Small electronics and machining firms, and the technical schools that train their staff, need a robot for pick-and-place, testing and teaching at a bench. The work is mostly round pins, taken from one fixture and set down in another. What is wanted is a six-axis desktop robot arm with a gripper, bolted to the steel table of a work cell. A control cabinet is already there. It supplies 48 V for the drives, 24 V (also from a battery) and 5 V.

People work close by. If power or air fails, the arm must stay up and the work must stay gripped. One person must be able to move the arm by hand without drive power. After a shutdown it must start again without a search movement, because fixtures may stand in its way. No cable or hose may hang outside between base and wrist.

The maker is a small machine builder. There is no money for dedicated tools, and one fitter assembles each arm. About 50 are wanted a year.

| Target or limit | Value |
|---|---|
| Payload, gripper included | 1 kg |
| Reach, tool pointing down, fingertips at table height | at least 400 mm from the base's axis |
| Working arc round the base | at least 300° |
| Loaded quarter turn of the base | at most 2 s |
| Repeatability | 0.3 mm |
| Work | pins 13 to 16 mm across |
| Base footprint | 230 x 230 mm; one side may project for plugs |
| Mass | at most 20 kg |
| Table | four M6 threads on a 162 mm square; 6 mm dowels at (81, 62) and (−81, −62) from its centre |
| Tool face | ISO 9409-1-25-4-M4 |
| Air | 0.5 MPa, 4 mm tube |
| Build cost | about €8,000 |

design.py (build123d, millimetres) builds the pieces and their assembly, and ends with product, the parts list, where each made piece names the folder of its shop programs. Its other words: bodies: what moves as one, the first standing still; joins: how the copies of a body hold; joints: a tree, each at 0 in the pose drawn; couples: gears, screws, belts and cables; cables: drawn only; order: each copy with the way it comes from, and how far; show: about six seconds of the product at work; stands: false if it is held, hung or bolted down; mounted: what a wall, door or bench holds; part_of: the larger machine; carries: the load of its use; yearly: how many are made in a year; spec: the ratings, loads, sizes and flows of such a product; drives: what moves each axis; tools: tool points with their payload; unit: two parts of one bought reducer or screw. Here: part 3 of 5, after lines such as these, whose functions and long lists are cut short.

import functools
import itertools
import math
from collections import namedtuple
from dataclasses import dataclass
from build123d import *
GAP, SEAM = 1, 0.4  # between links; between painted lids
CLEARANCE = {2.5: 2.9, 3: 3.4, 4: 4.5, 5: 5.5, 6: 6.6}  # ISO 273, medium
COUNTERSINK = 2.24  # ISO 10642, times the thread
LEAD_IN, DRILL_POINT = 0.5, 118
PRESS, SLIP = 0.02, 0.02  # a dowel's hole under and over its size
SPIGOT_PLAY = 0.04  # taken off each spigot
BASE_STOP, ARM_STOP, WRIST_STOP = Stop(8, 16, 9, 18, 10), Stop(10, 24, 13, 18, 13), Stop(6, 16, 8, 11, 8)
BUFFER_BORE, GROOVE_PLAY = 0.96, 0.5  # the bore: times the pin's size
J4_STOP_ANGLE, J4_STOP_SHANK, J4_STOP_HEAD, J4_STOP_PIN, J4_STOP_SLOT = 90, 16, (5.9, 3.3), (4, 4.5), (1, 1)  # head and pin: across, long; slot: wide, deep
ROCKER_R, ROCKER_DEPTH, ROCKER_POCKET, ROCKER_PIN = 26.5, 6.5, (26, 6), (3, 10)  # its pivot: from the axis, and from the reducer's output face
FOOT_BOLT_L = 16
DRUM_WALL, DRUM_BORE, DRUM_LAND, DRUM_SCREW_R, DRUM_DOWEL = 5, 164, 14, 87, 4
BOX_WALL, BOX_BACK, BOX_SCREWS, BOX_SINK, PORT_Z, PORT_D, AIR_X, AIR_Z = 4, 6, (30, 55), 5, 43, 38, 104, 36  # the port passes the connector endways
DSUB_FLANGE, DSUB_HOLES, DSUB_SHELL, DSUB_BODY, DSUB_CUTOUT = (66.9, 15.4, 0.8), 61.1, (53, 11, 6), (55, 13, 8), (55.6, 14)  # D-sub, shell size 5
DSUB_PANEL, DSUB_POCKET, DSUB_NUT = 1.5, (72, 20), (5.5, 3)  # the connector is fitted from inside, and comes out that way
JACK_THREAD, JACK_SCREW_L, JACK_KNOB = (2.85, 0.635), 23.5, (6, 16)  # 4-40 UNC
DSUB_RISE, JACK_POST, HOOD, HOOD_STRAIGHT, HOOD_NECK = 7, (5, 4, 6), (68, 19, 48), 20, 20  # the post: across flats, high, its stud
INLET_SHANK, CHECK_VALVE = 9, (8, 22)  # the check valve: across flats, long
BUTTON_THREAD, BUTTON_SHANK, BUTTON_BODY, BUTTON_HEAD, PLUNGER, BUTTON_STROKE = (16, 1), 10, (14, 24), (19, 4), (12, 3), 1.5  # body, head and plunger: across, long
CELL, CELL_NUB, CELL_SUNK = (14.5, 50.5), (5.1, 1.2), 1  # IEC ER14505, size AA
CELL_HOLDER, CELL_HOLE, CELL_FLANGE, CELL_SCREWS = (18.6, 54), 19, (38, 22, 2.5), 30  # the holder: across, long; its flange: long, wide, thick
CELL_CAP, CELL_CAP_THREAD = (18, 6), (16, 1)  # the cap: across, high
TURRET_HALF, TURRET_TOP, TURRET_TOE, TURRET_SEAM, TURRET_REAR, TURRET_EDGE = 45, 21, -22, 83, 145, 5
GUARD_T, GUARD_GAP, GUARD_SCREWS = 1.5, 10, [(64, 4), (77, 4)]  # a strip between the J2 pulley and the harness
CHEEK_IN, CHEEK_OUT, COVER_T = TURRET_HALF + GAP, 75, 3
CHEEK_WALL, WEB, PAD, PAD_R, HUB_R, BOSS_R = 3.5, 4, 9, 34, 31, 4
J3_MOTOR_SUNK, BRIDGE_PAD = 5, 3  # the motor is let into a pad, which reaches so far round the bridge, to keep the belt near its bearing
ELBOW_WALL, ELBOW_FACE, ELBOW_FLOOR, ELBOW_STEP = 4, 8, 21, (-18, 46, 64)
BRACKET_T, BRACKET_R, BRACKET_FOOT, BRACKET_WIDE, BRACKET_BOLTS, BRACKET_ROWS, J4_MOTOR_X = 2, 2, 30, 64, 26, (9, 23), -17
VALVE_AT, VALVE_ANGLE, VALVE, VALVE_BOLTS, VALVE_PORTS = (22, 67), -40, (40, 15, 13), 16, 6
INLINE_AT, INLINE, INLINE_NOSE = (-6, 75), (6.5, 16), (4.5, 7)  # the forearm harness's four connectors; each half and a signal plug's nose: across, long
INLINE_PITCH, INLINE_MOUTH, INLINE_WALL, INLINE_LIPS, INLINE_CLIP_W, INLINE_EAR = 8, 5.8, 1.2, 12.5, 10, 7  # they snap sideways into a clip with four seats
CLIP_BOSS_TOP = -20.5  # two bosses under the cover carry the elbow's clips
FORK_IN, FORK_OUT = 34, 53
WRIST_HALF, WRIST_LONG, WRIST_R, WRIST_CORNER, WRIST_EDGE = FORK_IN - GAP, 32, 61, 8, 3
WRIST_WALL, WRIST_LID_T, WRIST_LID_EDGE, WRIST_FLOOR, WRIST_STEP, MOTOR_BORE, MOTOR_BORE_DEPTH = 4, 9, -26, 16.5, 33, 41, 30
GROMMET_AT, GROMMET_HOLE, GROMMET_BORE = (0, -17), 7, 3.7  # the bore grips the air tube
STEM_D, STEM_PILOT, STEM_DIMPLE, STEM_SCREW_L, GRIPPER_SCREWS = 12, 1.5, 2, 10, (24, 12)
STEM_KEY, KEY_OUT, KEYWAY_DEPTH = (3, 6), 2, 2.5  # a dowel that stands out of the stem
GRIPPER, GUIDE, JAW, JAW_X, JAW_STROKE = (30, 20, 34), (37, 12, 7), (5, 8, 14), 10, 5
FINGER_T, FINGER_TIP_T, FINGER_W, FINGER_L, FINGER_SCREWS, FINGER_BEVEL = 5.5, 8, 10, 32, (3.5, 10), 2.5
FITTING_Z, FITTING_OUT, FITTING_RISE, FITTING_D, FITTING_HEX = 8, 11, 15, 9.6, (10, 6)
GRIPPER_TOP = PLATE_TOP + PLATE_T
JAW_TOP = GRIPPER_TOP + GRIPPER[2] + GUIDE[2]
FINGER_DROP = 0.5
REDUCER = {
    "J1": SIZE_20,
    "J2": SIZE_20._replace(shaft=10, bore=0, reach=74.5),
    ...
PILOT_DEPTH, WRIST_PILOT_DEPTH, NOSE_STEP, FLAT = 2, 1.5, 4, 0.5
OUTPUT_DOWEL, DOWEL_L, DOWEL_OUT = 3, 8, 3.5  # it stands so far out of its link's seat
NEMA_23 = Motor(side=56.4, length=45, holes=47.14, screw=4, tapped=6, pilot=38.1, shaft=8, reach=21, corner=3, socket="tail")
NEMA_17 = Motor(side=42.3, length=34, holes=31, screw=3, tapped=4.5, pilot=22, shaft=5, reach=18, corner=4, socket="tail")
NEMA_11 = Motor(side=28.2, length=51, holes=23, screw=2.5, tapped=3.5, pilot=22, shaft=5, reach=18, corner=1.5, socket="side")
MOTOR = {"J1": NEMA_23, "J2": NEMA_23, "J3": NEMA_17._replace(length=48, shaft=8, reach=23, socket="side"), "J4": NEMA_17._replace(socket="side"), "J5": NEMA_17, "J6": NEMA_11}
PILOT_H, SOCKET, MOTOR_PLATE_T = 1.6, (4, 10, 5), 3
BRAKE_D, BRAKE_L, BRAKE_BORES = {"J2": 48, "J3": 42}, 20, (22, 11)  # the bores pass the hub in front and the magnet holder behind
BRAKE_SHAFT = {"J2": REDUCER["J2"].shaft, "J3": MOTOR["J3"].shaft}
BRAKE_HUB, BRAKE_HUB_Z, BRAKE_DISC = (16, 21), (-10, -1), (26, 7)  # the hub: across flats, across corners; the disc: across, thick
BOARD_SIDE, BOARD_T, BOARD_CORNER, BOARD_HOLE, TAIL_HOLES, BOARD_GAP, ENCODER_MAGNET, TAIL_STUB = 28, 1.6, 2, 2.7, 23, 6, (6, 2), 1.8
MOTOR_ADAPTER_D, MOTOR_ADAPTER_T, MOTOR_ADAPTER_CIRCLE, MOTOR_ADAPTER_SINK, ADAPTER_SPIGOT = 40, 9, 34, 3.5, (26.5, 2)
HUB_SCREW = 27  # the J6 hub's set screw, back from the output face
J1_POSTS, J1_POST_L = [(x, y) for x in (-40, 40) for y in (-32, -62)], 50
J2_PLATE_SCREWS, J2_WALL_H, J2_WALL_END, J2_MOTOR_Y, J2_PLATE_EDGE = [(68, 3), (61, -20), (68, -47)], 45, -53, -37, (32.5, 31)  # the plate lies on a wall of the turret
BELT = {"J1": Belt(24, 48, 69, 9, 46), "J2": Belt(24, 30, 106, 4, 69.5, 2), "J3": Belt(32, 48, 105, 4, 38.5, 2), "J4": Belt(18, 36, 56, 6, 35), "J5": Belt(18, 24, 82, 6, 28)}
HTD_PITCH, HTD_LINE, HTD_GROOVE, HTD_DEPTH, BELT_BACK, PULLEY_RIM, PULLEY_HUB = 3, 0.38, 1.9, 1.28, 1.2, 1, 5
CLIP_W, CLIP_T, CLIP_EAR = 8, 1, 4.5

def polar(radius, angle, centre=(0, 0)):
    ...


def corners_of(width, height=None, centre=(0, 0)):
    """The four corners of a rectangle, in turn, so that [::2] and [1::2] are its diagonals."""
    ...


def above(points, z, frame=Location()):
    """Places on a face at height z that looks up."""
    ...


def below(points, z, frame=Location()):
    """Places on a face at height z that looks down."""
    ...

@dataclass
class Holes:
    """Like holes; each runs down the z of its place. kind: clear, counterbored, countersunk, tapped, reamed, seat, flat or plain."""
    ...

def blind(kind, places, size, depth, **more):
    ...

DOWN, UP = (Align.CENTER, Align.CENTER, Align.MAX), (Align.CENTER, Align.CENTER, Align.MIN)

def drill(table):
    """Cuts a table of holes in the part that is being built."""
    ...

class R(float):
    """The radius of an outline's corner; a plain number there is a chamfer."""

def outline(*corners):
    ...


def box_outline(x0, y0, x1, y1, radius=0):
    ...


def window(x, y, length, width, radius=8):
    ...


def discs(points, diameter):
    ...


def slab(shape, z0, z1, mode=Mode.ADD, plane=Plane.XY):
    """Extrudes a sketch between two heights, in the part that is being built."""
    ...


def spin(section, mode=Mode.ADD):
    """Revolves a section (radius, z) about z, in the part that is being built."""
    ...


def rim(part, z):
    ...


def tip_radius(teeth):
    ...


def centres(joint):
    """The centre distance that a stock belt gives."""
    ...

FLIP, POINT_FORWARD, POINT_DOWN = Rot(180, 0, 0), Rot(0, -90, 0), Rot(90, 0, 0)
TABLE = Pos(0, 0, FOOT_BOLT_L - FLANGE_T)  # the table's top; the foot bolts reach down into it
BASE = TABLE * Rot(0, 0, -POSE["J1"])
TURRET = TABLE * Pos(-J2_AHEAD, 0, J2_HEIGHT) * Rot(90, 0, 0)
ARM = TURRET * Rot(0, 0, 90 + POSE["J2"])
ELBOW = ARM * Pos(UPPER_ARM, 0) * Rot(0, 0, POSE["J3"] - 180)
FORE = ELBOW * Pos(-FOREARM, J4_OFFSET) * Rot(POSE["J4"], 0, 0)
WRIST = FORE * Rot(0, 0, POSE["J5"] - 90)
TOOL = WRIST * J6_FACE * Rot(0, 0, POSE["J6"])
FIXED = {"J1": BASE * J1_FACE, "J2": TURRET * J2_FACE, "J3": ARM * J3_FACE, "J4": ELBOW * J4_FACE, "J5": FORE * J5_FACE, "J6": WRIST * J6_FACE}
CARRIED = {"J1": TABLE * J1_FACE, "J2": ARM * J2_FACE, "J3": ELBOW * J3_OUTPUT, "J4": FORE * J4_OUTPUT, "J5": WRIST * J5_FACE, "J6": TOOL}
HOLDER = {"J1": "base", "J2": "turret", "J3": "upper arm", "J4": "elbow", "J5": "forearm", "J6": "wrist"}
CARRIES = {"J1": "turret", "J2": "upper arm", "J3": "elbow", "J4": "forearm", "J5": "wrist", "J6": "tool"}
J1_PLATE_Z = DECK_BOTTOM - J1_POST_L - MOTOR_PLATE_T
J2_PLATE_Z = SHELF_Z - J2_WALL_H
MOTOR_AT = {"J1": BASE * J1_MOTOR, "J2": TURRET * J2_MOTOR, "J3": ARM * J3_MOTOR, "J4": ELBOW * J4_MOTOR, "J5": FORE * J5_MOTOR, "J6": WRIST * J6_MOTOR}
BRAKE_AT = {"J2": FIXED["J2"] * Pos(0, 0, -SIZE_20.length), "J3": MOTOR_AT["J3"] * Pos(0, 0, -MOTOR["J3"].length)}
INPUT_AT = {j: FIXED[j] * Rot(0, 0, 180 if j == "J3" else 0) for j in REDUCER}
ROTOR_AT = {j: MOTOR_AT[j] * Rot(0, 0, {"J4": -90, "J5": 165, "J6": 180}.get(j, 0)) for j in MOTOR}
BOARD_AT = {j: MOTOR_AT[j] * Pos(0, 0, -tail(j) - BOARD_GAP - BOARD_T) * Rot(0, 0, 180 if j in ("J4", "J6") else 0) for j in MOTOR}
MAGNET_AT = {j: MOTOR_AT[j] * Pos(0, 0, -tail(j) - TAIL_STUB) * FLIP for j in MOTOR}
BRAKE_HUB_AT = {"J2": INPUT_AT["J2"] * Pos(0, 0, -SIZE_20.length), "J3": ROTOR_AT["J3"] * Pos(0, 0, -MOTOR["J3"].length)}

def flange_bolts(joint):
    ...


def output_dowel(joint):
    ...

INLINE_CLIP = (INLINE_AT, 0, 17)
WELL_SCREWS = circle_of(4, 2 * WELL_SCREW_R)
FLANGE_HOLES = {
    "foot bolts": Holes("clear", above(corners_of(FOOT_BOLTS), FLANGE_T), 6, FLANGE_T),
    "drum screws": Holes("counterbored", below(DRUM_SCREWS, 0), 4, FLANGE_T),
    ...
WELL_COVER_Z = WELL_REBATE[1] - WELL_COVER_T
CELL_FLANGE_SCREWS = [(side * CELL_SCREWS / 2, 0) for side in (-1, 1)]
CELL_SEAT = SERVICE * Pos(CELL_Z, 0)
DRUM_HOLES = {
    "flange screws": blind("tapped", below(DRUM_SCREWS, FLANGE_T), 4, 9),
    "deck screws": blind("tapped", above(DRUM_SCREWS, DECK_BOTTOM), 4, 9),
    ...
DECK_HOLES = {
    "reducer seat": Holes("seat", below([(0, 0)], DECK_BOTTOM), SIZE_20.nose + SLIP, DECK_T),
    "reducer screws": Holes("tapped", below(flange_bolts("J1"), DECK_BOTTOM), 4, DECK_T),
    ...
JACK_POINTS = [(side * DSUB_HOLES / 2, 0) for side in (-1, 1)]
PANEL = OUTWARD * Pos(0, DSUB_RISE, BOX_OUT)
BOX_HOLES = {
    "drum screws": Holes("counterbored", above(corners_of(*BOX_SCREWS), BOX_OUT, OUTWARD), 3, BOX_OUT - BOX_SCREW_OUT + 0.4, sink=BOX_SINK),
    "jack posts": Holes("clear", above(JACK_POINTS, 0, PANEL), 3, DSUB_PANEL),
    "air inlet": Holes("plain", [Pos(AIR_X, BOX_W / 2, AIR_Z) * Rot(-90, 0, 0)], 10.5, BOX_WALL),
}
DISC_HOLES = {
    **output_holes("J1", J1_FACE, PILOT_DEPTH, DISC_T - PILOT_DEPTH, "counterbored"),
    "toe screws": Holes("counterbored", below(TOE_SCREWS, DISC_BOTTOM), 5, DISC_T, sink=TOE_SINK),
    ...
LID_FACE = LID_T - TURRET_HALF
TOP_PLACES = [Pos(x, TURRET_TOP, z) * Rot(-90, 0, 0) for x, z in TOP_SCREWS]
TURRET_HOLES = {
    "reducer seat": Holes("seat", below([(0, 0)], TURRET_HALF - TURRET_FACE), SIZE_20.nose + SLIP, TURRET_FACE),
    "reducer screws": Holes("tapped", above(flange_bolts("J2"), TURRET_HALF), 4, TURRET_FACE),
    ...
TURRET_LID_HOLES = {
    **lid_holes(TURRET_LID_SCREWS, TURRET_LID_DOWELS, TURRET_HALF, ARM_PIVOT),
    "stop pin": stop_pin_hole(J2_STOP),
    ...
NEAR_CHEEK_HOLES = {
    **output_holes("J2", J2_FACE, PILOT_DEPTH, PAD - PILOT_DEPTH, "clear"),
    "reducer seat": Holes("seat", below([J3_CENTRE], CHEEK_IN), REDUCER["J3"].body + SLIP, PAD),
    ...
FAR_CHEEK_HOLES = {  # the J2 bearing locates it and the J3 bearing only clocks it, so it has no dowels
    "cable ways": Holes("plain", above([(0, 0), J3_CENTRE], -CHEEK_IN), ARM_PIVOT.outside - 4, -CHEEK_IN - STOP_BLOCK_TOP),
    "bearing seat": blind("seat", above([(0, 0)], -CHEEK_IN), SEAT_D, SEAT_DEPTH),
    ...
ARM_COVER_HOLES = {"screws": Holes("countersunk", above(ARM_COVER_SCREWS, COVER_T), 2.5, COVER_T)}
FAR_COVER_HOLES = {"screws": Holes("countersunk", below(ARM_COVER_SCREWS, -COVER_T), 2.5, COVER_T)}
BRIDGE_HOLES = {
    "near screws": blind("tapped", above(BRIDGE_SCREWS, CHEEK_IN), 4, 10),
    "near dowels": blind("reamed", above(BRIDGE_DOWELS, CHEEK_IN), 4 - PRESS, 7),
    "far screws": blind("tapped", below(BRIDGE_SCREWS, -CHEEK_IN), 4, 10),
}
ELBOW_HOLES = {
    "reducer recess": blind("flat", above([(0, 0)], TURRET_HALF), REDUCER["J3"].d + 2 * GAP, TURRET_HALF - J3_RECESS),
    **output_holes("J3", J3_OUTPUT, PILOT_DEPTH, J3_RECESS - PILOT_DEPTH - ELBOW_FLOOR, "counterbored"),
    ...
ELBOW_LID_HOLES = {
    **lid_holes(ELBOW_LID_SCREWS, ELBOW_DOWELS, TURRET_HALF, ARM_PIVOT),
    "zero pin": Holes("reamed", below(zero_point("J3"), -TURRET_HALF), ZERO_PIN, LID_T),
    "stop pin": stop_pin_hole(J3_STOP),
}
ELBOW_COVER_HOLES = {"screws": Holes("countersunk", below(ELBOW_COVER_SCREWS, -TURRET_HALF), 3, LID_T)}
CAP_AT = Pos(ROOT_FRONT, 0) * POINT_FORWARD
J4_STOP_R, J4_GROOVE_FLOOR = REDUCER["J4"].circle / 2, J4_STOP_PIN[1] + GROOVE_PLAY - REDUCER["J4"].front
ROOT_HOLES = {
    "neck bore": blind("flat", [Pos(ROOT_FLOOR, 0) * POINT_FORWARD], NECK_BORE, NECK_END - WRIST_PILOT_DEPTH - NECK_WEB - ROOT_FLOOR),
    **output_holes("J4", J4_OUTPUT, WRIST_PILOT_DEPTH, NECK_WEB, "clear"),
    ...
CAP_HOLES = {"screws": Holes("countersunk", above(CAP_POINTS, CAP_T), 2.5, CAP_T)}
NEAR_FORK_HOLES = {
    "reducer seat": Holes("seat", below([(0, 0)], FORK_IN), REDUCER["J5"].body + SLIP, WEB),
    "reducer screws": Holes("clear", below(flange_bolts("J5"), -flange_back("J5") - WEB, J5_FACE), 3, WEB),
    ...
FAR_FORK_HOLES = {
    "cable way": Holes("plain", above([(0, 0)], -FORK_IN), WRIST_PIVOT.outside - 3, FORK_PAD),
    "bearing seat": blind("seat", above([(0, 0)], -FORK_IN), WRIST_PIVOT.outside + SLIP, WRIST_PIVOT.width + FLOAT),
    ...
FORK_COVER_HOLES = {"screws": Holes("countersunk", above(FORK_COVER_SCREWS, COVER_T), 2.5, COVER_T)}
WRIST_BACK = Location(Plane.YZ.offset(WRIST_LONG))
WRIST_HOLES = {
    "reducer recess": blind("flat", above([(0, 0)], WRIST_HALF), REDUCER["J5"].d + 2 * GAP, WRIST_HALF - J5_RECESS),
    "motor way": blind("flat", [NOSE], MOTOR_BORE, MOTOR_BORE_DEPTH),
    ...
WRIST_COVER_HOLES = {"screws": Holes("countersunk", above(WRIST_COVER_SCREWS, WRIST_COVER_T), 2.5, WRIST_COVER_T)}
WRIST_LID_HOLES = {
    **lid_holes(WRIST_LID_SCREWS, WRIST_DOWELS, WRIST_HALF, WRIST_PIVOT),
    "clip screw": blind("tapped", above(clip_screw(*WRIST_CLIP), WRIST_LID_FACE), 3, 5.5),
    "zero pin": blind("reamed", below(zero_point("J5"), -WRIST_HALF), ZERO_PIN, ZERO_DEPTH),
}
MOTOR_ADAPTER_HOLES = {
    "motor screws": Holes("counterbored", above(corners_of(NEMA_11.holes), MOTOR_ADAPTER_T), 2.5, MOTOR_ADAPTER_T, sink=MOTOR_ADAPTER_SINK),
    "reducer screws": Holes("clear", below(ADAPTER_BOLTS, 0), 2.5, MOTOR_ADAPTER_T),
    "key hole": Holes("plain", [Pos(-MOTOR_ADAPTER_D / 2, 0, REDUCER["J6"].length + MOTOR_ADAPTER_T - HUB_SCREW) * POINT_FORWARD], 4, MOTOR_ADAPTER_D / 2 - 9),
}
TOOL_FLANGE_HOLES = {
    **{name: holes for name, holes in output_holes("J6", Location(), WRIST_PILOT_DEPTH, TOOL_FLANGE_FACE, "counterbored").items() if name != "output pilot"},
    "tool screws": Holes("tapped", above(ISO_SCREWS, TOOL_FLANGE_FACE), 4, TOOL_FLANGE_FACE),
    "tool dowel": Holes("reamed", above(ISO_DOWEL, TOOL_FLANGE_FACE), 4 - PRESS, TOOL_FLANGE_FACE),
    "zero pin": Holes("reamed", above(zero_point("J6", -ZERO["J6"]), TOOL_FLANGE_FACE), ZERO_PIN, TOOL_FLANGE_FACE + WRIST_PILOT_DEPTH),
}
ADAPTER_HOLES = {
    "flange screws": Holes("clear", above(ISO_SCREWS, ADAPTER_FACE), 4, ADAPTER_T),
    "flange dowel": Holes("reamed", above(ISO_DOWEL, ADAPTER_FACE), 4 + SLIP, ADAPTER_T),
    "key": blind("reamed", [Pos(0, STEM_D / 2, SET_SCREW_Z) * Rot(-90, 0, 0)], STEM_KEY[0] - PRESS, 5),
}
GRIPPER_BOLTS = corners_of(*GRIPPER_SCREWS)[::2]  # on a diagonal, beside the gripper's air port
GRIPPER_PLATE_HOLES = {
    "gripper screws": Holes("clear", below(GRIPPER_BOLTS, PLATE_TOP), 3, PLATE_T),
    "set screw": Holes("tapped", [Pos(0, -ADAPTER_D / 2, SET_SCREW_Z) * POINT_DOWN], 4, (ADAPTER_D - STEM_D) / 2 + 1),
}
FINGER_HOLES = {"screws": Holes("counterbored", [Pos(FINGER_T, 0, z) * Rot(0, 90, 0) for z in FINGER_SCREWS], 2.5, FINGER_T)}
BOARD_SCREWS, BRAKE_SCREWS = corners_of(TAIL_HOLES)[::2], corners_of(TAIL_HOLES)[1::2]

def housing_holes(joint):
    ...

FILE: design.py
@functools.cache
def make_motor_rotor(m, length):
    with BuildPart() as rotor:
        slab(discs([(0, 0)], m.shaft), -length - TAIL_STUB, m.reach)
        slab(discs([(0, 0)], 0.6 * m.side), 8.6 - m.length, -8.6)
        with Locations((m.shaft / 2, 0, m.reach)):
            Box(2 * FLAT, m.shaft, m.reach - 3, align=DOWN, mode=Mode.SUBTRACT)
        if length > m.length:  # for the brake's hub
            slab(box_outline(m.shaft / 2 - FLAT, -m.shaft, m.shaft, m.shaft), *(z - m.length for z in BRAKE_HUB_Z), Mode.SUBTRACT)
    return rotor.part


def pulley_holes(joint):
    outer = tip_radius(BELT[joint].large)
    return {
        "bore": Holes("seat" if REDUCER[joint].shaft >= 10 else "reamed", above([(0, 0)], pulley_width(joint) / 2), REDUCER[joint].shaft + SLIP, pulley_width(joint)),
        "set screw": Holes("tapped", [Pos(outer, 0, 0) * Rot(0, 90, 0)], 3, outer - REDUCER[joint].shaft / 2 + 1),
    }


def pulley_width(joint):
    return BELT[joint].count * (BELT[joint].width + 1)


def toothed(teeth):
    with BuildSketch() as shape:
        Circle(tip_radius(teeth))
        with PolarLocations(tip_radius(teeth), teeth):
            SlotOverall(2 * HTD_DEPTH, HTD_GROOVE, mode=Mode.SUBTRACT)
    return shape.sketch


def make_reducer_pulley(joint):
    with BuildPart() as pulley:
        slab(toothed(BELT[joint].large), -pulley_width(joint) / 2, pulley_width(joint) / 2)
        drill(pulley_holes(joint))
    return pulley.part


def hub_middle(joint):
    """The motor pulley's hub lies toward the motor, but for J2."""
    return (pulley_width(joint) / 2 + PULLEY_RIM + PULLEY_HUB / 2) * (1 if joint == "J2" else -1)


def hub_radius(joint):
    return tip_radius(BELT[joint].small) - 1


def motor_pulley_holes(joint):
    return {"set screw": Holes("tapped", [Pos(hub_radius(joint), 0, hub_middle(joint)) * Rot(0, 90, 0)], 3, hub_radius(joint) - MOTOR[joint].shaft / 2 + 1)}


def make_motor_pulley(joint):
    half, teeth = pulley_width(joint) / 2, BELT[joint].small
    with BuildPart() as pulley:
        slab(toothed(teeth), -half, half)
        with Locations((0, 0, half + PULLEY_RIM / 2), (0, 0, -half - PULLEY_RIM / 2)):
            Cylinder(tip_radius(teeth) + 2, PULLEY_RIM)
        with Locations((0, 0, hub_middle(joint))):
            Cylinder(hub_radius(joint), PULLEY_HUB)
        Hole((MOTOR[joint].shaft + SLIP) / 2)
        drill(motor_pulley_holes(joint))
    return pulley.part


def make_belt(joint):
    """From the reducer's pulley at the origin to the motor's on +x. Its teeth are drawn on the free runs only"""
    belt, span = BELT[joint], centres(joint)
    large, small = tip_radius(belt.large), tip_radius(belt.small)
    lean = math.degrees(math.acos((large - small) / span))
    with BuildPart() as band:
        with BuildSketch():
            for back, mode in ((BELT_BACK, Mode.ADD), (0, Mode.SUBTRACT)):
                a, b, c, d = polar(large + back, lean), polar(large + back, -lean), polar(small + back, -lean, (span, 0)), polar(small + back, lean, (span, 0))
                with BuildLine():
                    ThreePointArc(a, (-large - back, 0), b)
                    Line(b, c)
                    ThreePointArc(c, (span + small + back, 0), d)
                    Line(d, a)
                make_face(mode=mode)
            run = math.dist(a, d)
            with Locations(*[polar(s, side * (lean - 90), polar(large + 0.2, side * lean)) for side in (-1, 1) for s in range(9, int(run) - 6, HTD_PITCH)]):
                Circle(HTD_GROOVE / 2)
        extrude(amount=belt.width / 2, both=True)
    return band.part


BRAKE_HOLES = {"screws": Holes("counterbored", below(BRAKE_SCREWS, -BRAKE_L), 2.5, BRAKE_L, sink=4), "board": blind("tapped", below(BOARD_SCREWS, -BRAKE_L), 2.5, 6)}


BRAKE_HUB_SCREW = Pos(0, 0, sum(BRAKE_HUB_Z) / 2)


def make_brake_body(diameter):
    front, rear, room, low = BRAKE_BORES[0] / 2, BRAKE_BORES[1] / 2, BRAKE_DISC[0] / 2 + 0.2, BRAKE_HUB_Z[0] - 0.2
    high = low + BRAKE_DISC[1] + 0.4
    with BuildPart() as body:
        spin(outline((front, 0, LEAD_IN), (diameter / 2, 0, LEAD_IN), (diameter / 2, -BRAKE_L, LEAD_IN), (rear, -BRAKE_L), (rear, low), (room, low), (room, high), (front, high)))
        drill(BRAKE_HOLES)
    return body.part


def hub_square(play=0):
    with BuildSketch() as shape:
        Rectangle(BRAKE_HUB[0] + play, BRAKE_HUB[0] + play)
        Circle((BRAKE_HUB[1] + play) / 2, mode=Mode.INTERSECT)
    return shape.sketch


def make_brake_disc():
    with BuildPart() as disc:  # it floats on the square hub
        slab(discs([(0, 0)], BRAKE_DISC[0]), BRAKE_HUB_Z[0], BRAKE_HUB_Z[0] + BRAKE_DISC[1])
        slab(hub_square(SPIGOT_PLAY), *BRAKE_HUB_Z, Mode.SUBTRACT)
    return disc.part


def brake_hub_holes(shaft):
    return {"set screw": Holes("tapped", [BRAKE_HUB_SCREW * Pos(BRAKE_HUB[0] / 2, 0, 0) * Rot(0, 90, 0)], 3, (BRAKE_HUB[0] - shaft) / 2 + 1)}


def make_brake_hub(shaft):
    with BuildPart() as hub:  # a slip fit on the shaft, with a set screw on its flat
        slab(hub_square(), *BRAKE_HUB_Z)
        chamfer(rim(hub, BRAKE_HUB_Z[0]), LEAD_IN)
        slab(discs([(0, 0)], shaft + SLIP), *BRAKE_HUB_Z, Mode.SUBTRACT)
        drill(brake_hub_holes(shaft))
    return hub.part


def make_ring(bore, outside, length):
    with BuildPart() as ring:
        Cylinder(outside / 2, length, align=UP)
        Hole(bore / 2)
    return ring.part


def make_buffer(stop):
    return make_ring(BUFFER_BORE * stop.pin, stop.buffer, stop.buffer_l)


def make_bearing_rings(p):
    """Inner and outer ring; the seals are part of the outer one, and the balls a ridge of it that runs in the inner one's raceway"""
    bore, outside, land, middle = p.seat / 2, p.outside / 2, p.seat / 2 + (p.outside - p.seat) / 6, p.width / 2
    race = [(0, middle - 1.5), (-0.7, middle - 0.8), (-0.7, middle + 0.8), (0, middle + 1.5)]
    with BuildPart() as inner:
        spin(outline((bore, 0, 0.3), (land - 0.1, 0), *[(land - 0.1 + r, z) for r, z in race], (land - 0.1, p.width), (bore, p.width, 0.3)))
    with BuildPart() as outer:
        spin(outline((land - 0.05, 0.2), (outside - 2, 0.2), (outside - 2, 0), (outside, 0, 0.3), (outside, p.width, 0.3), (outside - 2, p.width), (outside - 2, p.width - 0.2),
                     (land - 0.05, p.width - 0.2), *[(land - 0.05 + r, z) for r, z in race[::-1]]))
    return inner.part, outer.part


def post_holes(length):
    return {"top": blind("tapped", above([(0, 0)], length), 4, 9)}


def make_post(length):
    with BuildPart() as post:
        with BuildSketch():
            RegularPolygon(3.5, 6, major_radius=False)
        extrude(amount=length)
        Cylinder(2, 6, align=DOWN)
        drill(post_holes(length))
    return post.part


def guard_spacer_holes():
    return {"thread": Holes("tapped", above([(0, 0)], GUARD_GAP), 3, GUARD_GAP)}


def make_guard_spacer():
    with BuildPart() as spacer:
        with BuildSketch():
            RegularPolygon(2.75, 6, major_radius=False)
        extrude(amount=GUARD_GAP)
        drill(guard_spacer_holes())
    return spacer.part


def make_clip(bore):
    """The loop lies along x on z = 0, the ear on +y."""
    middle, screw = bore / 2 + CLIP_T, bore / 2 + CLIP_T + CLIP_EAR
    with BuildPart() as clip:
        with BuildSketch(Plane.YZ):
            with Locations((0, middle)):
                Circle(middle)
            Rectangle(screw + 4, 2 * CLIP_T, align=(Align.MIN, Align.MIN))
            with Locations((0, middle)):
                Circle(bore / 2, mode=Mode.SUBTRACT)
        extrude(amount=CLIP_W / 2, both=True)
        with Locations((0, screw, CLIP_T)):
            Hole(CLEARANCE[3] / 2, CLIP_T)
    return clip.part


def make_grommet():
    with BuildPart() as grommet:
        hole, bore = GROMMET_HOLE / 2, GROMMET_BORE / 2
        spin(outline((bore, 1), (hole + 1, 1), (hole + 1, 0), (hole, 0), (hole, -WRIST_WALL), (hole + 0.6, -WRIST_WALL), (hole, -WRIST_WALL - 1), (bore, -WRIST_WALL - 1)))
    return grommet.part


def make_valve():
    with BuildPart() as valve:
        Box(*VALVE, align=UP)
        chamfer(valve.edges().filter_by(Axis.Z), 1)
        with Locations(*[(side * VALVE_PORTS, 0, VALVE[2]) for side in (-1, 1)]):  # push-in ports for 4 mm tube
            Cylinder(4.5, 7, align=UP)
        with Locations(*[(side * VALVE_PORTS, 0, VALVE[2] + 7) for side in (-1, 1)]):
            Hole(2, 12)
        with Locations(Pos(0, 0, VALVE[2] - 4.5) * Rot(0, 90, 0)):  # the way through, as when it is set to grip; no exhaust is drawn
            Cylinder(1, 2 * VALVE_PORTS, mode=Mode.SUBTRACT)
        with Locations(*[(side * VALVE_BOLTS, 0, VALVE[2]) for side in (-1, 1)]):
            Hole(CLEARANCE[3] / 2, VALVE[2])
    return valve.part


INLET_HOLES = {"port": blind("tapped", below([(0, 0)], -INLET_SHANK), 5, 4.5)}
CHECK_STUD = 3.5


def make_air_inlet():
    with BuildPart() as inlet:
        with BuildSketch():
            RegularPolygon(6, 6, major_radius=False)
        extrude(amount=4)
        Cylinder(4.5, 11, align=UP)
        Cylinder(5, INLET_SHANK, align=DOWN)
        Hole(2)
        drill(INLET_HOLES)
    return inlet.part


def make_check_valve():
    """Its poppet is left out, so that the way through is as when it is open"""
    with BuildPart() as valve:
        with BuildSketch():
            RegularPolygon(CHECK_VALVE[0] / 2, 6, major_radius=False)
        extrude(amount=CHECK_VALVE[1] / 2)
        Cylinder(CHECK_VALVE[0] / 2 - 0.1, CHECK_VALVE[1], align=UP)
        Cylinder(2.5, CHECK_STUD, align=DOWN)
        Hole(1.25)
        with Locations((0, 0, CHECK_VALVE[1])):
            Hole(2, CHECK_VALVE[1] / 2)
    return valve.part


CONNECTOR_HOLES = {"nuts": Holes("tapped", above(JACK_POINTS, DSUB_FLANGE[2]), 3, DSUB_FLANGE[2] + DSUB_NUT[1])}


def make_connector():
    """Its D-shaped shell is drawn with square sides and no contacts"""
    flange = DSUB_FLANGE[2]
    with BuildPart() as connector:
        slab(window(0, 0, *DSUB_FLANGE[:2], 1), 0, flange)
        slab(window(0, 0, *DSUB_SHELL[:2], 2.5), flange, flange + DSUB_SHELL[2])
        slab(window(0, 0, *DSUB_BODY[:2], 4), -DSUB_BODY[2], 0)
        slab(discs(JACK_POINTS, DSUB_NUT[0]), -DSUB_NUT[1], 0)
        drill(CONNECTOR_HOLES)
    return connector.part


def make_inline_clip():
    """The seats lie along x over z = 0 and open toward both sides; the ear is on +y."""
    middle, screw = INLINE_CLIP[2] / 2 + CLIP_T, INLINE_CLIP[2] / 2 + CLIP_T + CLIP_EAR
    seats = corners_of(INLINE_PITCH, centre=(0, middle))
    with BuildPart() as clip:
        with BuildSketch(Plane.YZ):
            add(discs(seats, INLINE[0] + 2 * INLINE_WALL))
            with Locations((0, middle)):
                Rectangle(INLINE_PITCH, INLINE_PITCH)
                Rectangle(INLINE_LIPS, 2 * middle, mode=Mode.INTERSECT)
            add(discs(seats, INLINE[0]), mode=Mode.SUBTRACT)
            with Locations(*corners_of(2 * INLINE_PITCH, INLINE_PITCH, (0, middle))):
                Rectangle(INLINE_PITCH, INLINE_MOUTH, mode=Mode.SUBTRACT)
        extrude(amount=INLINE_CLIP_W / 2, both=True)
        with BuildSketch():
            add(box_outline(-INLINE_EAR / 2, 0, INLINE_EAR / 2, screw))
            add(discs([(0, screw)], INLINE_EAR))
            add(discs([(0, screw)], CLEARANCE[3]), mode=Mode.SUBTRACT)
        extrude(amount=2 * CLIP_T)
    return clip.part


def make_inline_socket(nose=INLINE_NOSE):
    """It is moulded on its cable, which runs along z; the halves meet at z = 0. Key and contacts are left out"""
    with BuildPart() as socket:
        spin(outline((0, nose[1]), (nose[0] / 2, nose[1]), (nose[0] / 2, 0), (INLINE[0] / 2, 0), (INLINE[0] / 2, INLINE[1], 1), (0, INLINE[1])))
    return socket.part


def make_inline_plug(nose=INLINE_NOSE):
    with BuildPart() as plug:
        spin(outline((0, nose[1]), (nose[0] / 2, nose[1], LEAD_IN), (nose[0] / 2, 0), (INLINE[0] / 2, 0), (INLINE[0] / 2, -INLINE[1], 1), (0, -INLINE[1])))
    return plug.part


PLUNGER_Z = BUTTON_HEAD[1] - LEAD_IN - PLUNGER[1]  # it lies below the rim, so that it isn't pressed by chance


def make_release_button():
    """Its spring and contacts are left out"""
    head, thread, body, bore, floor = BUTTON_HEAD[0] / 2, BUTTON_THREAD[0] / 2, BUTTON_BODY[0] / 2, PLUNGER[0] / 2 + 0.05, PLUNGER_Z - BUTTON_STROKE
    lip = PLUNGER_Z + PLUNGER[1] / 2
    with BuildPart() as button:
        spin(outline((0, floor), (bore, floor), (bore, lip), (bore - 1, lip), (bore - 1, BUTTON_HEAD[1]), (head, BUTTON_HEAD[1], 1), (head, 0), (thread, 0), (thread, -BUTTON_SHANK, LEAD_IN),
                     (body, -BUTTON_SHANK), (body, -BUTTON_BODY[1]), (0, -BUTTON_BODY[1])))
    return button.part


def make_release_plunger():
    with BuildPart() as plunger:
        Cylinder(PLUNGER[0] / 2, PLUNGER[1] / 2, align=UP)
        Cylinder(PLUNGER[0] / 2 - 1, PLUNGER[1], align=UP)
    return plunger.part


CELL_HOLDER_HOLES = {"screws": Holes("clear", above(CELL_FLANGE_SCREWS, CELL_FLANGE[2]), 3, CELL_FLANGE[2]),
                     "cap": Holes("tapped", above([(0, 0)], CELL_FLANGE[2]), CELL_CAP_THREAD[0], CELL_FLANGE[2] + CELL_SUNK + 1, pitch=CELL_CAP_THREAD[1])}


def make_cell_holder():
    """Its contact spring and strip are left out"""
    with BuildPart() as holder:
        with BuildSketch():
            RectangleRounded(*CELL_FLANGE[:2], 7)
        extrude(amount=CELL_FLANGE[2])
        Cylinder(CELL_HOLDER[0] / 2, CELL_HOLDER[1], align=DOWN)
        slab(discs([(0, 0)], CELL[0] + 0.3), -CELL_SUNK - CELL[1], 0, Mode.SUBTRACT)
        drill(CELL_HOLDER_HOLES)
    return holder.part


def make_cell_cap():
    with BuildPart() as cap:
        Cylinder(CELL_CAP[0] / 2, CELL_CAP[1], align=UP)
        chamfer(rim(cap, CELL_CAP[1]), LEAD_IN)
        Cylinder(CELL_CAP_THREAD[0] / 2, CELL_FLANGE[2] + CELL_SUNK, align=DOWN)
        with Locations((0, 0, CELL_CAP[1])):  # for a coin
            Box(CELL_CAP[0], 2, 2, align=DOWN, mode=Mode.SUBTRACT)
    return cap.part


def make_cell():
    (across, long), (nub, rise) = CELL, CELL_NUB
    with BuildPart() as cell:
        spin(outline((0, 0), (across / 2, 0, 0.4), (across / 2, long - rise, 0.4), (nub / 2, long - rise), (nub / 2, long), (0, long)))
    return cell.part


JACK_POST_HOLES = {"top": blind("tapped", above([(0, 0)], JACK_POST[1]), JACK_THREAD[0], JACK_POST[1] - 0.5, pitch=JACK_THREAD[1])}
JACK_SEAT = DSUB_SHELL[2] + HOOD_STRAIGHT


def make_jack_screw():
    with BuildPart() as screw:
        Cylinder(JACK_KNOB[0] / 2, JACK_KNOB[1], align=UP)
        Cylinder(JACK_THREAD[0] / 2, JACK_SCREW_L, align=DOWN)
    return screw.part


def make_jack_post():
    with BuildPart() as post:
        with BuildSketch():
            RegularPolygon(JACK_POST[0] / 2, 6, major_radius=False, rotation=30)
        extrude(amount=JACK_POST[1])
        Cylinder(1.5, JACK_POST[2], align=DOWN)
        slab(discs([(0, 0)], JACK_THREAD[0]), 0.5, JACK_POST[1], Mode.SUBTRACT)
    return post.part


def make_hood():
    half, thick, neck, mouth = HOOD[0] / 2, HOOD[1] / 2, HOOD_NECK / 2, DSUB_SHELL[2]
    side = [(half, mouth), (half, JACK_SEAT, R(3)), (neck, mouth + HOOD[2] - 6, R(3)), (neck, mouth + HOOD[2])]
    with BuildPart() as hood:
        slab(outline(*side, *[(-x, *rest) for x, *rest in side[::-1]]), -thick, thick, plane=Plane.XZ)
        slab(window(0, 0, DSUB_SHELL[0] + 1, DSUB_SHELL[1] + 1, 3), 0.5, mouth)
        slab(window(0, 0, *DSUB_SHELL[:2], 2.5), 0.5, mouth, Mode.SUBTRACT)
        slab(discs(JACK_POINTS, 3.1), mouth, JACK_SEAT, Mode.SUBTRACT)
        slab(discs(JACK_POINTS, JACK_KNOB[0] + 2), JACK_SEAT, mouth + HOOD[2], Mode.SUBTRACT)
    return hood.part


# The gripper's origin is the middle of its mounting face
FITTING_AT = Pos(-GRIPPER[0] / 2, 0, FITTING_Z) * POINT_FORWARD
GRIPPER_HOLES = {
    "mounting": blind("tapped", below(GRIPPER_BOLTS, 0), 3, 6),
    "pilot": blind("seat", below([(0, 0)], 0), STEM_D, STEM_PILOT + 0.5),
    "port": blind("tapped", [FITTING_AT], 5, 5),
    "side holes": blind("plain", [Pos(x, side * GRIPPER[1] / 2, z) * Rot(-90 * side, 0, 0) for side in (-1, 1) for x, z in ((-10, 17), (10, 17), (-9, 28), (9, 28))], 3, 4),
}
SLIDER = (8, 10, 3)


def make_gripper_body():
    end = GRIPPER[2] + GUIDE[2]
    with BuildPart() as body:
        Box(*GRIPPER, align=UP)
        chamfer(body.edges().filter_by(Axis.Z), 1)
        with Locations(*[(x, y, 0) for x in (-4.5, 4.5) for y in (-GRIPPER[1] / 2, GRIPPER[1] / 2)]):  # grooves for position switches
            Box(2.5, 4, GRIPPER[2], align=UP, mode=Mode.SUBTRACT)
        with Locations((0, 0, GRIPPER[2])):
            Box(*GUIDE, align=UP)
        with Locations(*[(side * (JAW_X - JAW_STROKE / 2), 0, end - 1.95) for side in (-1, 1)]):
            Box(SLIDER[0] + JAW_STROKE, SLIDER[1] + 0.1, SLIDER[2] + 0.1, align=DOWN, mode=Mode.SUBTRACT)
            Box(JAW[0] + JAW_STROKE + 1, JAW[1] + 0.1, 2, align=UP, mode=Mode.SUBTRACT)
        drill(GRIPPER_HOLES)
    return body.part


JAW_HOLES = {"screws": Holes("tapped", [Pos(JAW[0] / 2, 0, FINGER_DROP + z) * Rot(0, 90, 0) for z in FINGER_SCREWS], 2.5, JAW[0])}


def make_gripper_jaw():
    with BuildPart() as jaw:
        with Locations((0, 0, -2)):
            Box(*SLIDER, align=DOWN)
            Box(JAW[0], JAW[1], JAW[2] + 2, align=UP)
        drill(JAW_HOLES)
    return jaw.part


def make_fitting_stem():
    with BuildPart() as stem:  # M5
        with BuildSketch():
            RegularPolygon(FITTING_HEX[0] / 2, 6, major_radius=False)
        extrude(amount=FITTING_HEX[1])
        slab(discs([(0, 0)], 5), -3.5, FITTING_HEX[1] + 2)
        Hole(1)
    return stem.part


def make_fitting_elbow():
    """The tube leaves along -x. It swivels on the stem, but has no joint of its own"""
    bend, r, top = Pos(0, 0, FITTING_OUT) * POINT_FORWARD, FITTING_D / 2, FITTING_RISE
    barrel = outline((0, -7), (2.5, -7), (r, -3), (r, top - 2.5), (3.5, top - 2.5), (3.5, top - 1.5), (r, top - 1.5), (r, top), (0, top))
    with BuildPart() as elbow:
        slab(discs([(0, 0)], FITTING_D - 1), FITTING_HEX[1], FITTING_OUT)
        revolve(bend * (Plane.XZ * barrel), Axis(bend.position, (1, 0, 0)))
        with Locations(bend * Pos(0, 0, top)):
            Cylinder(2, top + 1.5, align=DOWN, mode=Mode.SUBTRACT)
        slab(discs([(0, 0)], 5), FITTING_HEX[1], FITTING_HEX[1] + 2, Mode.SUBTRACT)
        slab(discs([(0, 0)], 2), FITTING_HEX[1], FITTING_OUT, Mode.SUBTRACT)
    return elbow.part


def make_stem_set_screw():
    r, point = 2, 0.2
    with BuildPart() as screw:  # ISO 4027, with a cone point; the cone's apex is at the origin
        spin(outline((0, point), (point, point), (r, r), (r, STEM_SCREW_L + point, 0.3), (0, STEM_SCREW_L + point)))
        with BuildSketch(Plane.XY.offset(STEM_SCREW_L + point)):
            RegularPolygon(1, 6, major_radius=False)
        extrude(amount=-2.5, mode=Mode.SUBTRACT)
    return screw.part


# ================================================================== standard parts
KEY = {2.5: 2, 3: 2.5, 4: 3, 5: 4, 6: 5}
CAP_HEAD = {2.5: 4.5, 3: 5.5, 4: 7, 5: 8.5, 6: 10}
WASHER = {3: (3.2, 7, 0.5), 4: (4.3, 9, 0.8)}
NUT = {10: (16, 5)}  # thin: across flats, high


def make_nut(d):
    with BuildPart() as nut:
        with BuildSketch():
            RegularPolygon(NUT[d][0] / 2, 6, major_radius=False)
            Circle(d / 2, mode=Mode.SUBTRACT)
        extrude(amount=NUT[d][1])
        flats, corner, high = NUT[d][0] / 2, NUT[d][0] * 0.6, NUT[d][1]
        slope = (corner - flats) * 0.8
        spin(outline((0, 0), (flats, 0), (corner, slope), (corner, high - slope), (flats, high), (0, high)), Mode.INTERSECT)
    return nut.part

@functools.cache
def make_standard(name):
    norm, size = name.split()
    d, *rest = (float(v) for v in size.lstrip("M").split("x"))
    if norm == "ISO7089":
        return make_ring(*WASHER[d])
    if norm == "ISO4035":
        return make_nut(d)
    length, r = rest[0], d / 2
    tip = [(r, -length, 0.12 * d), (0, -length)]
    section, top, key = {
        "ISO4762": ([(0, d), (CAP_HEAD.get(d, d) / 2, d, 0.09 * d), (CAP_HEAD.get(d, d) / 2, 0), (r, 0), *tip], d, KEY.get(d)),
        "ISO7380": ([(0, 0.55 * d), (0.4 * d, 0.55 * d), (0.86 * d, 0.22 * d), (0.94 * d, 0.08 * d), (0.94 * d, 0), (r, 0), *tip], 0.55 * d, 0.62 * d),
        "ISO10642": ([(0, 0), (COUNTERSINK * r, 0), (r, r - COUNTERSINK * r), *tip], 0, 0.62 * d),
        "ISO4026": ([(0, 0), (r, 0), *tip], 0, r),
        "ISO2338": ([(0, length), (r, length, 0.1 * d), (r, 0, 0.1 * d), (0, 0)], 0, 0),
        "MAGNET": ([(0, length), (r, length, 0.15), (r, 0, 0.15), (0, 0)], 0, 0),
    }[norm]
    with BuildPart() as part:
        spin(outline(*section))
        if key:
            with BuildSketch(Plane.XY.offset(top)):
                RegularPolygon(key / 2, 6, major_radius=False)
            extrude(amount=-0.45 * d, mode=Mode.SUBTRACT)
    return part.part


def within(frame, places):
    return [frame * place for place in places]


def pulley_at(joint):
    return INPUT_AT[joint] * Pos(0, 0, -BELT[joint].plane)


def motor_pulley_at(joint):
    return ROTOR_AT[joint] * Pos(0, 0, (MOTOR_AT[joint].inverse() * pulley_at(joint)).position.Z)


def belt_at(joint):
    x, y, _ = (pulley_at(joint).inverse() * motor_pulley_at(joint)).position
    return pulley_at(joint) * Rot(0, 0, math.degrees(math.atan2(y, x)))


def belts_at(joint):
    """Belts side by side; if one breaks, the other holds the arm."""
    belt = BELT[joint]
    return [belt_at(joint) * Pos(0, 0, (k - (belt.count - 1) / 2) * (belt.width + 1)) for k in range(belt.count)]


def on_flat(frame, shaft, length):
    """A set screw whose tip bears on a shaft's flat."""
    return [frame * Pos(shaft / 2 - FLAT + length, 0, 0) * Rot(0, 90, 0)]


def clip_at(clip, z, side):
    """A clip on a face at z that looks toward that side."""
    (x, y), heading, _ = clip
    return Pos(x, y, z) * (Rot(0, 0, heading) if side > 0 else Rot(0, 0, heading + 180) * FLIP)


Small = namedtuple("Small", "standard body places")
W3, W4, EAR = WASHER[3][2], WASHER[4][2], 2 * CLIP_T
J1_PLATE, J2_PLATE = BASE * Pos(0, 0, J1_PLATE_Z), TURRET * Pos(0, 0, J2_PLATE_Z - MOTOR_PLATE_T)
NEAR_COVER, FAR_COVER = ARM * Pos(0, 0, CHEEK_OUT), ARM * Pos(0, 0, -CHEEK_OUT)
FORK_COVERS = [FORE * Pos(0, 0, FORK_OUT), FORE * FLIP * Pos(0, 0, FORK_OUT)]
WELL_COVER, GUARD = BASE * Pos(0, 0, WELL_COVER_Z), TURRET * Pos(0, 0, LID_FACE + GUARD_GAP)
PLUG = BASE * PANEL * Pos(0, 0, -DSUB_PANEL)
CONNECTOR = PLUG * Pos(0, 0, -DSUB_FLANGE[2])
VALVE_PLACE = ELBOW * Pos(*VALVE_AT, ELBOW_FLOOR) * Rot(0, 0, VALVE_ANGLE) * FLIP
AIR_INLET = BASE * BOX_HOLES["air inlet"].places[0]
CHECK_VALVE_AT = AIR_INLET * INLET_HOLES["port"].places[0]
BUTTONS, CELL_AT = within(BASE, DRUM_HOLES["buttons"].places), BASE * CELL_SEAT
INLINE_PLACE = ELBOW * Pos(*INLINE_AT, CLIP_BOSS_TOP - CLIP_T - INLINE_CLIP[2] / 2) * Rot(0, 90, 0)  # z from the plugs to the sockets
INLINE_PAIRS = above(corners_of(INLINE_PITCH), 0, INLINE_PLACE)
SIGNAL_PAIRS, MOTOR_PAIRS = INLINE_PAIRS[:2], INLINE_PAIRS[2:]
GRIPPER_AT = TOOL * Pos(0, 0, GRIPPER_TOP)
JAWS = [TOOL * Rot(0, 0, turn) * Pos(JAW_X, 0, JAW_TOP) for turn in (0, 180)]
FINGERS = [jaw * Pos(JAW[0] / 2, 0, FINGER_DROP) for jaw in JAWS]
LINK = {"base": BASE, "turret": TURRET, "upper arm": ARM, "elbow": ELBOW, "forearm": FORE, "wrist": WRIST, "tool": TOOL}
PIVOTS = [frame * FLIP * Pos(0, 0, TURRET_HALF) for frame in (TURRET, ELBOW)]
J5_PIVOT = WRIST * FLIP * Pos(0, 0, WRIST_HALF)
SPINS_WITH = {j: f"{j} rotor" if j in BELT else f"{j} input" for j in MOTOR}
OUTPUT_SEAT = {"J1": (TABLE, DISC_HOLES), "J2": (ARM, NEAR_CHEEK_HOLES), "J3": (ELBOW, ELBOW_HOLES), "J4": (FORE, ROOT_HOLES), "J5": (WRIST, WRIST_HOLES), "J6": (TOOL, TOOL_FLANGE_HOLES)}
J1_STOP_AT, J5_STOP_AT = BASE * DECK_HOLES["stop pin"].places[0], FORE * FAR_FORK_HOLES["stop pin"].places[0]
ARM_STOPS_AT = [TURRET * TURRET_LID_HOLES["stop pin"].seats(GAP)[0], ELBOW * ELBOW_LID_HOLES["stop pin"].seats(GAP)[0]]
J4_FLANGE_SEATS = within(FIXED["J4"], housing_holes("J4")["flange screws"].seats())
J4_STOP_AT = J4_FLANGE_SEATS.pop(flange_bolts("J4").index(polar(J4_STOP_R, J4_STOP_ANGLE)))


def stop_pin(stop, body, place):
    return Small(f"ISO2338 {stop.pin}x{stop.length}", body, [place * Pos(0, 0, stop.stands - stop.length)])


# Every screw is locked with medium threadlocker. The encoder magnets are magnetised across.
SMALL = {
    "Foot bolt": Small(f"ISO4762 M6x{FOOT_BOLT_L}", "base", within(BASE, FLANGE_HOLES["foot bolts"].seats())),
    "Drum screw": Small("ISO4762 M4x12", "base", within(BASE, FLANGE_HOLES["drum screws"].seats())),
    "Drum dowel": Small(f"ISO2338 {DRUM_DOWEL}x12", "base", within(BASE, DRUM_HOLES["dowels"].seats(-6))),
    "Well cover screw": Small("ISO7380 M3x8", "base", below(WELL_SCREWS, 0, WELL_COVER)),
    "Deck screw": Small("ISO4762 M4x10", "base", within(BASE, DECK_HOLES["drum screws"].seats())),
    "Box screw": Small("ISO4762 M3x30", "base", within(BASE, BOX_HOLES["drum screws"].seats())),
    "Air inlet nut": Small("ISO4035 M10x1", "base", below([(0, 0)], -BOX_WALL, AIR_INLET)),
    "Earth screw": Small("ISO4762 M4x6", "base", within(BASE, FLANGE_HOLES["earth screw"].seats(W4))),
    "Earth washer": Small("ISO7089 M4", "base", within(BASE, FLANGE_HOLES["earth screw"].seats())),
    "Base clip screw": Small("ISO7380 M3x8", "base", within(BASE, FLANGE_HOLES["clip screw"].seats(EAR))),
    "Cell holder screw": Small("ISO7380 M3x8", "base", within(CELL_AT, CELL_HOLDER_HOLES["screws"].seats())),
    "J1 plate screw": Small("ISO4762 M4x10", "base", below(J1_POSTS, -W4, J1_PLATE)),
    "J1 plate washer": Small("ISO7089 M4", "base", below(J1_POSTS, 0, J1_PLATE)),
    "Toe screw": Small("ISO4762 M5x14", "turret", within(TABLE, DISC_HOLES["toe screws"].seats())),
    "Tongue screw": Small("ISO4762 M5x16", "turret", within(TURRET, TURRET_HOLES["tongue screws"].seats())),
    "Turret dowel": Small("ISO2338 4x12", "turret", within(TABLE, DISC_HOLES["dowels"].seats(-8))),
    "J2 plate screw": Small("ISO4762 M4x12", "turret", below(J2_PLATE_SCREWS, 0, J2_PLATE)),
    "J2 motor washer": Small("ISO7089 M4", "turret", above(corners_of(NEMA_23.holes), MOTOR_PLATE_T, MOTOR_AT["J2"])),
    "Turret lid screw": Small("ISO10642 M3x12", "turret", within(TURRET, TURRET_LID_HOLES["screws"].seats())),
    "Turret lid dowel": Small("ISO2338 3x10", "turret", within(TURRET, TURRET_HOLES["lid dowels"].seats(-5))),
    "Turret clip screw": Small("ISO7380 M3x8", "turret", within(TURRET, TURRET_LID_HOLES["clip screw"].seats(EAR))),
    "Guard screw": Small("ISO7380 M3x6", "turret", above(GUARD_SCREWS, GUARD_T, GUARD)),
    "Guard spacer screw": Small("ISO10642 M3x10", "turret", within(TURRET, TURRET_LID_HOLES["guard screws"].seats())),
    "Top screw": Small("ISO10642 M3x6", "turret", within(TURRET, TOP_PLACES)),
    "Rear box screw": Small("ISO10642 M2.5x8", "turret", within(TURRET, TURRET_HOLES["rear box screws"].seats() + TURRET_LID_HOLES["rear box screws"].seats())),
    "Near bridge screw": Small("ISO4762 M4x16", "upper arm", within(ARM, NEAR_CHEEK_HOLES["bridge screws"].seats())),
    "Far bridge screw": Small("ISO4762 M4x12", "upper arm", within(ARM, FAR_CHEEK_HOLES["bridge screws"].seats())),
    "Near bridge dowel": Small("ISO2338 4x10", "upper arm", within(ARM, BRIDGE_HOLES["near dowels"].seats(-6))),
    "Arm clip screw": Small("ISO7380 M3x8", "upper arm", within(ARM, FAR_CHEEK_HOLES["clip screw"].seats(EAR))),
    "Near cover screw": Small("ISO10642 M2.5x8", "upper arm", within(NEAR_COVER, ARM_COVER_HOLES["screws"].seats())),
    "Far cover screw": Small("ISO10642 M2.5x8", "upper arm", within(FAR_COVER, FAR_COVER_HOLES["screws"].seats())),
    "Bracket screw": Small("ISO4762 M3x8", "elbow", within(ELBOW, ELBOW_HOLES["bracket screws"].seats(BRACKET_T + W3))),
    "Bracket washer": Small("ISO7089 M3", "elbow", within(ELBOW, ELBOW_HOLES["bracket screws"].seats(BRACKET_T))),
    "Valve screw": Small("ISO4762 M3x20", "elbow", within(ELBOW, ELBOW_HOLES["valve screws"].seats(VALVE[2]))),
    "Elbow lid screw": Small("ISO10642 M3x12", "elbow", within(ELBOW, ELBOW_LID_HOLES["screws"].seats())),
    "Elbow cover screw": Small("ISO10642 M3x12", "elbow", within(ELBOW, ELBOW_COVER_HOLES["screws"].seats())),
    "Elbow lid dowel": Small("ISO2338 3x10", "elbow", within(ELBOW, ELBOW_HOLES["lid dowels"].seats(-5))),
    "Elbow clip screw": Small("ISO7380 M3x8", "elbow", within(ELBOW, ELBOW_HOLES["clip screws"].seats(EAR))),
    "Rocker pin": Small("ISO2338 %gx%g" % ROCKER_PIN, "forearm", within(FORE, ROOT_HOLES["rocker pin"].seats(-ROCKER_PIN[1] - LEAD_IN))),
    "Cap screw": Small("ISO10642 M2.5x8", "forearm", within(FORE * CAP_AT, CAP_HOLES["screws"].seats())),
    "Near fork screw": Small("ISO4762 M3x10", "forearm", within(FORE, NEAR_FORK_HOLES["root screws"].seats())),
    "Far fork screw": Small("ISO4762 M3x10", "forearm", within(FORE, FAR_FORK_HOLES["root screws"].seats())),
    "Near fork dowel": Small("ISO2338 3x8", "forearm", within(FORE, ROOT_HOLES["near dowels"].seats(-5))),
    "Far fork dowel": Small("ISO2338 3x8", "forearm", within(FORE, ROOT_HOLES["far dowel"].seats(-5))),
    "Fork clip screw": Small("ISO7380 M3x6", "forearm", within(FORE, FAR_FORK_HOLES["clip screw"].seats(EAR))),
    "Near fork cover screw": Small("ISO10642 M2.5x8", "forearm", within(FORK_COVERS[0], FORK_COVER_HOLES["screws"].seats())),
    "Far fork cover screw": Small("ISO10642 M2.5x8", "forearm", within(FORK_COVERS[1], FORK_COVER_HOLES["screws"].seats())),
    "Wrist lid screw": Small("ISO10642 M3x14", "wrist", within(WRIST, WRIST_LID_HOLES["screws"].seats())),
    "Wrist lid dowel": Small("ISO2338 3x8", "wrist", within(WRIST, WRIST_HOLES["lid dowels"].seats(-5))),
    "Wrist clip screw": Small("ISO7380 M3x6", "wrist", within(WRIST, WRIST_LID_HOLES["clip screw"].seats(EAR))),
    "Wrist cover screw": Small("ISO10642 M2.5x8", "wrist", within(WRIST * WRIST_BACK, WRIST_COVER_HOLES["screws"].seats())),
    "Motor adapter screw": Small("ISO4762 M2.5x12", "wrist", within(MOTOR_AT["J6"], MOTOR_ADAPTER_HOLES["reducer screws"].seats())),
    "Tool dowel": Small("ISO2338 4x10", "tool", within(TOOL, TOOL_FLANGE_HOLES["tool dowel"].seats(-6.5))),
    "Tool screw": Small("ISO4762 M4x12", "tool", within(TOOL, ADAPTER_HOLES["flange screws"].seats())),
    "Gripper screw": Small("ISO4762 M3x12", "tool", within(TOOL, GRIPPER_PLATE_HOLES["gripper screws"].seats())),
    "Stem key": Small("ISO2338 %gx%g" % STEM_KEY, "tool", within(TOOL, ADAPTER_HOLES["key"].seats(KEY_OUT - STEM_KEY[1]))),
    "Right finger screw": Small("ISO4762 M2.5x6", "right jaw", within(FINGERS[0], FINGER_HOLES["screws"].seats())),
    "Left finger screw": Small("ISO4762 M2.5x6", "left jaw", within(FINGERS[1], FINGER_HOLES["screws"].seats())),
    "J1 stop pin": stop_pin(BASE_STOP, "base", J1_STOP_AT),
    "J2 stop pin": stop_pin(ARM_STOP, "turret", ARM_STOPS_AT[0]),
    "J3 stop pin": stop_pin(ARM_STOP, "elbow", ARM_STOPS_AT[1]),
    "J5 stop pin": stop_pin(WRIST_STOP, "forearm", J5_STOP_AT),
    "J2 hub set screw": Small("ISO4026 M3x3", "J2 input", on_flat(BRAKE_HUB_AT["J2"] * BRAKE_HUB_SCREW, BRAKE_SHAFT["J2"], 3)),
    "J3 hub set screw": Small("ISO4026 M3x4", "J3 rotor", on_flat(BRAKE_HUB_AT["J3"] * BRAKE_HUB_SCREW, BRAKE_SHAFT["J3"], 4)),
    "J2 brake screw": Small("ISO4762 M2.5x20", "turret", within(BRAKE_AT["J2"], BRAKE_HOLES["screws"].seats())),
    "J3 brake screw": Small("ISO4762 M2.5x20", "upper arm", within(BRAKE_AT["J3"], BRAKE_HOLES["screws"].seats())),
    "J3 motor washer": Small("ISO7089 M3", "upper arm", above(corners_of(NEMA_17.holes), PAD - J3_MOTOR_SUNK, MOTOR_AT["J3"])),
    "J5 motor washer": Small("ISO7089 M3", "forearm", above(corners_of(NEMA_17.holes), WEB, MOTOR_AT["J5"])),
    "J6 set screw": Small("ISO4026 M3x3", "J6 input", on_flat(FIXED["J6"] * Pos(0, 0, -HUB_SCREW), NEMA_11.shaft, 3)),
}
# By joint: the screws of the reducer's flange and output, those of the motor with the thickness that they clamp, and the reducer pulley's set screw
JOINT_SCREWS = {
    "J1": ("ISO4762 M4x20", "ISO4762 M4x12", "ISO7380 M4x8", MOTOR_PLATE_T, 6),
    "J2": ("ISO4762 M4x20", "ISO4762 M4x12", "ISO7380 M4x8", MOTOR_PLATE_T + W4, 6),
    "J3": ("ISO4762 M4x16", "ISO4762 M4x10", "ISO4762 M3x8", PAD - J3_MOTOR_SUNK + W3, 6),
    "J4": ("ISO4762 M3x16", "ISO4762 M3x12", "ISO7380 M3x6", BRACKET_T, 6),
    "J5": ("ISO4762 M3x10", "ISO7380 M3x8", "ISO4762 M3x8", WEB + W3, 6),
    "J6": ("ISO4762 M3x10", "ISO4762 M3x8", "ISO4762 M2.5x8", MOTOR_ADAPTER_T - MOTOR_ADAPTER_SINK, 0),
}
for j, (flange_screw, output_screw, motor_screw, grip, set_screw) in JOINT_SCREWS.items():
    seats = {"J3": within(ARM, NEAR_CHEEK_HOLES["reducer screws"].seats()), "J4": J4_FLANGE_SEATS, "J5": within(FORE, NEAR_FORK_HOLES["reducer screws"].seats())}
    SMALL[f"{j} flange screw"] = Small(flange_screw, HOLDER[j], seats.get(j) or within(FIXED[j], housing_holes(j)["flange screws"].seats()))
    SMALL[f"{j} output screw"] = Small(output_screw, CARRIES[j], within(OUTPUT_SEAT[j][0], OUTPUT_SEAT[j][1]["output screws"].seats()))
    SMALL[f"{j} output dowel"] = Small(f"ISO2338 {OUTPUT_DOWEL}x{DOWEL_L}", CARRIES[j], below(output_dowel(j), DOWEL_L - DOWEL_OUT, CARRIED[j]))
    SMALL[f"{j} motor screw"] = Small(motor_screw, HOLDER[j], above(corners_of(MOTOR[j].holes), grip, MOTOR_AT[j]))
    SMALL[f"{j} board screw"] = Small("ISO7380 M2.5x12", HOLDER[j], below(BOARD_SCREWS, 0, BOARD_AT[j]))
    SMALL[f"{j} encoder magnet"] = Small("MAGNET %gx%g" % ENCODER_MAGNET, SPINS_WITH[j], [MAGNET_AT[j]])
    if j in BELT:
        SMALL[f"{j} set screw"] = Small(f"ISO4026 M3x{set_screw}", f"{j} input", on_flat(pulley_at(j), REDUCER[j].shaft, set_screw))
        SMALL[f"{j} motor set screw"] = Small("ISO4026 M3x5", f"{j} rotor", on_flat(motor_pulley_at(j) * Pos(0, 0, hub_middle(j)), MOTOR[j].shaft, 5))


def small(name):
    return [place * make_standard(SMALL[name].standard) for place in SMALL[name].places]


# ================================================================== harness
# Each cable is a lay of loose, fine-stranded ETFE cores (1.35 across for 0.5 mm2, 1 for 0.25, 0.7 for signals) in a soft braid, with no jacket, so that each core twists by itself;
# the signal cables' pairs are twisted and screened. The harness crosses J1 to J5 on their axes and is tied at mid-range. Its slack loops keep the twist under 360 degrees a metre:
# J1's makes a whole turn in the drum, J4's lie beside the J4 motor and in the forearm's root, J5's round the far fork's hub and above the J6 board.
# Every cable passes a clip or a connector's clamp between the last joint that it crosses and its plug.
# Both harnesses are fitted as finished, tested leads, small plugs first; each of these passes every sleeve, bush and hole on its way.
#   The main one goes in at the connector box, up through J1, through the turret's lid (which is then shut) and the far cheek, and in at J3; its end is clipped under the elbow's cover.
#   The forearm's goes from the far fork into the wrist's lid, and back through J4. To take off the forearm or the J4 belt, its four in-line plugs are parted under the elbow's cover;
#   with the air tube drawn out they pass the J4 sleeve one after another.
# The motors' and boards' plugs, the splices behind the base connector, the earth lug and the tape that fills each clip are not drawn
def way(frame, x=0, y=0, z=0):
    return [round(v, 6) for v in (frame * Pos(x, y, z)).position - frame.position]


def corner(link, x, y, z, frame=None):
    return link, ((frame or LINK[link]) * Pos(x, y, z)).position


def corners(link, *points, frame=None):
    return [corner(link, *p, frame) for p in points]


def loop_middle(clip, z, side):
    return z + side * (CLIP_T + clip[2] / 2)
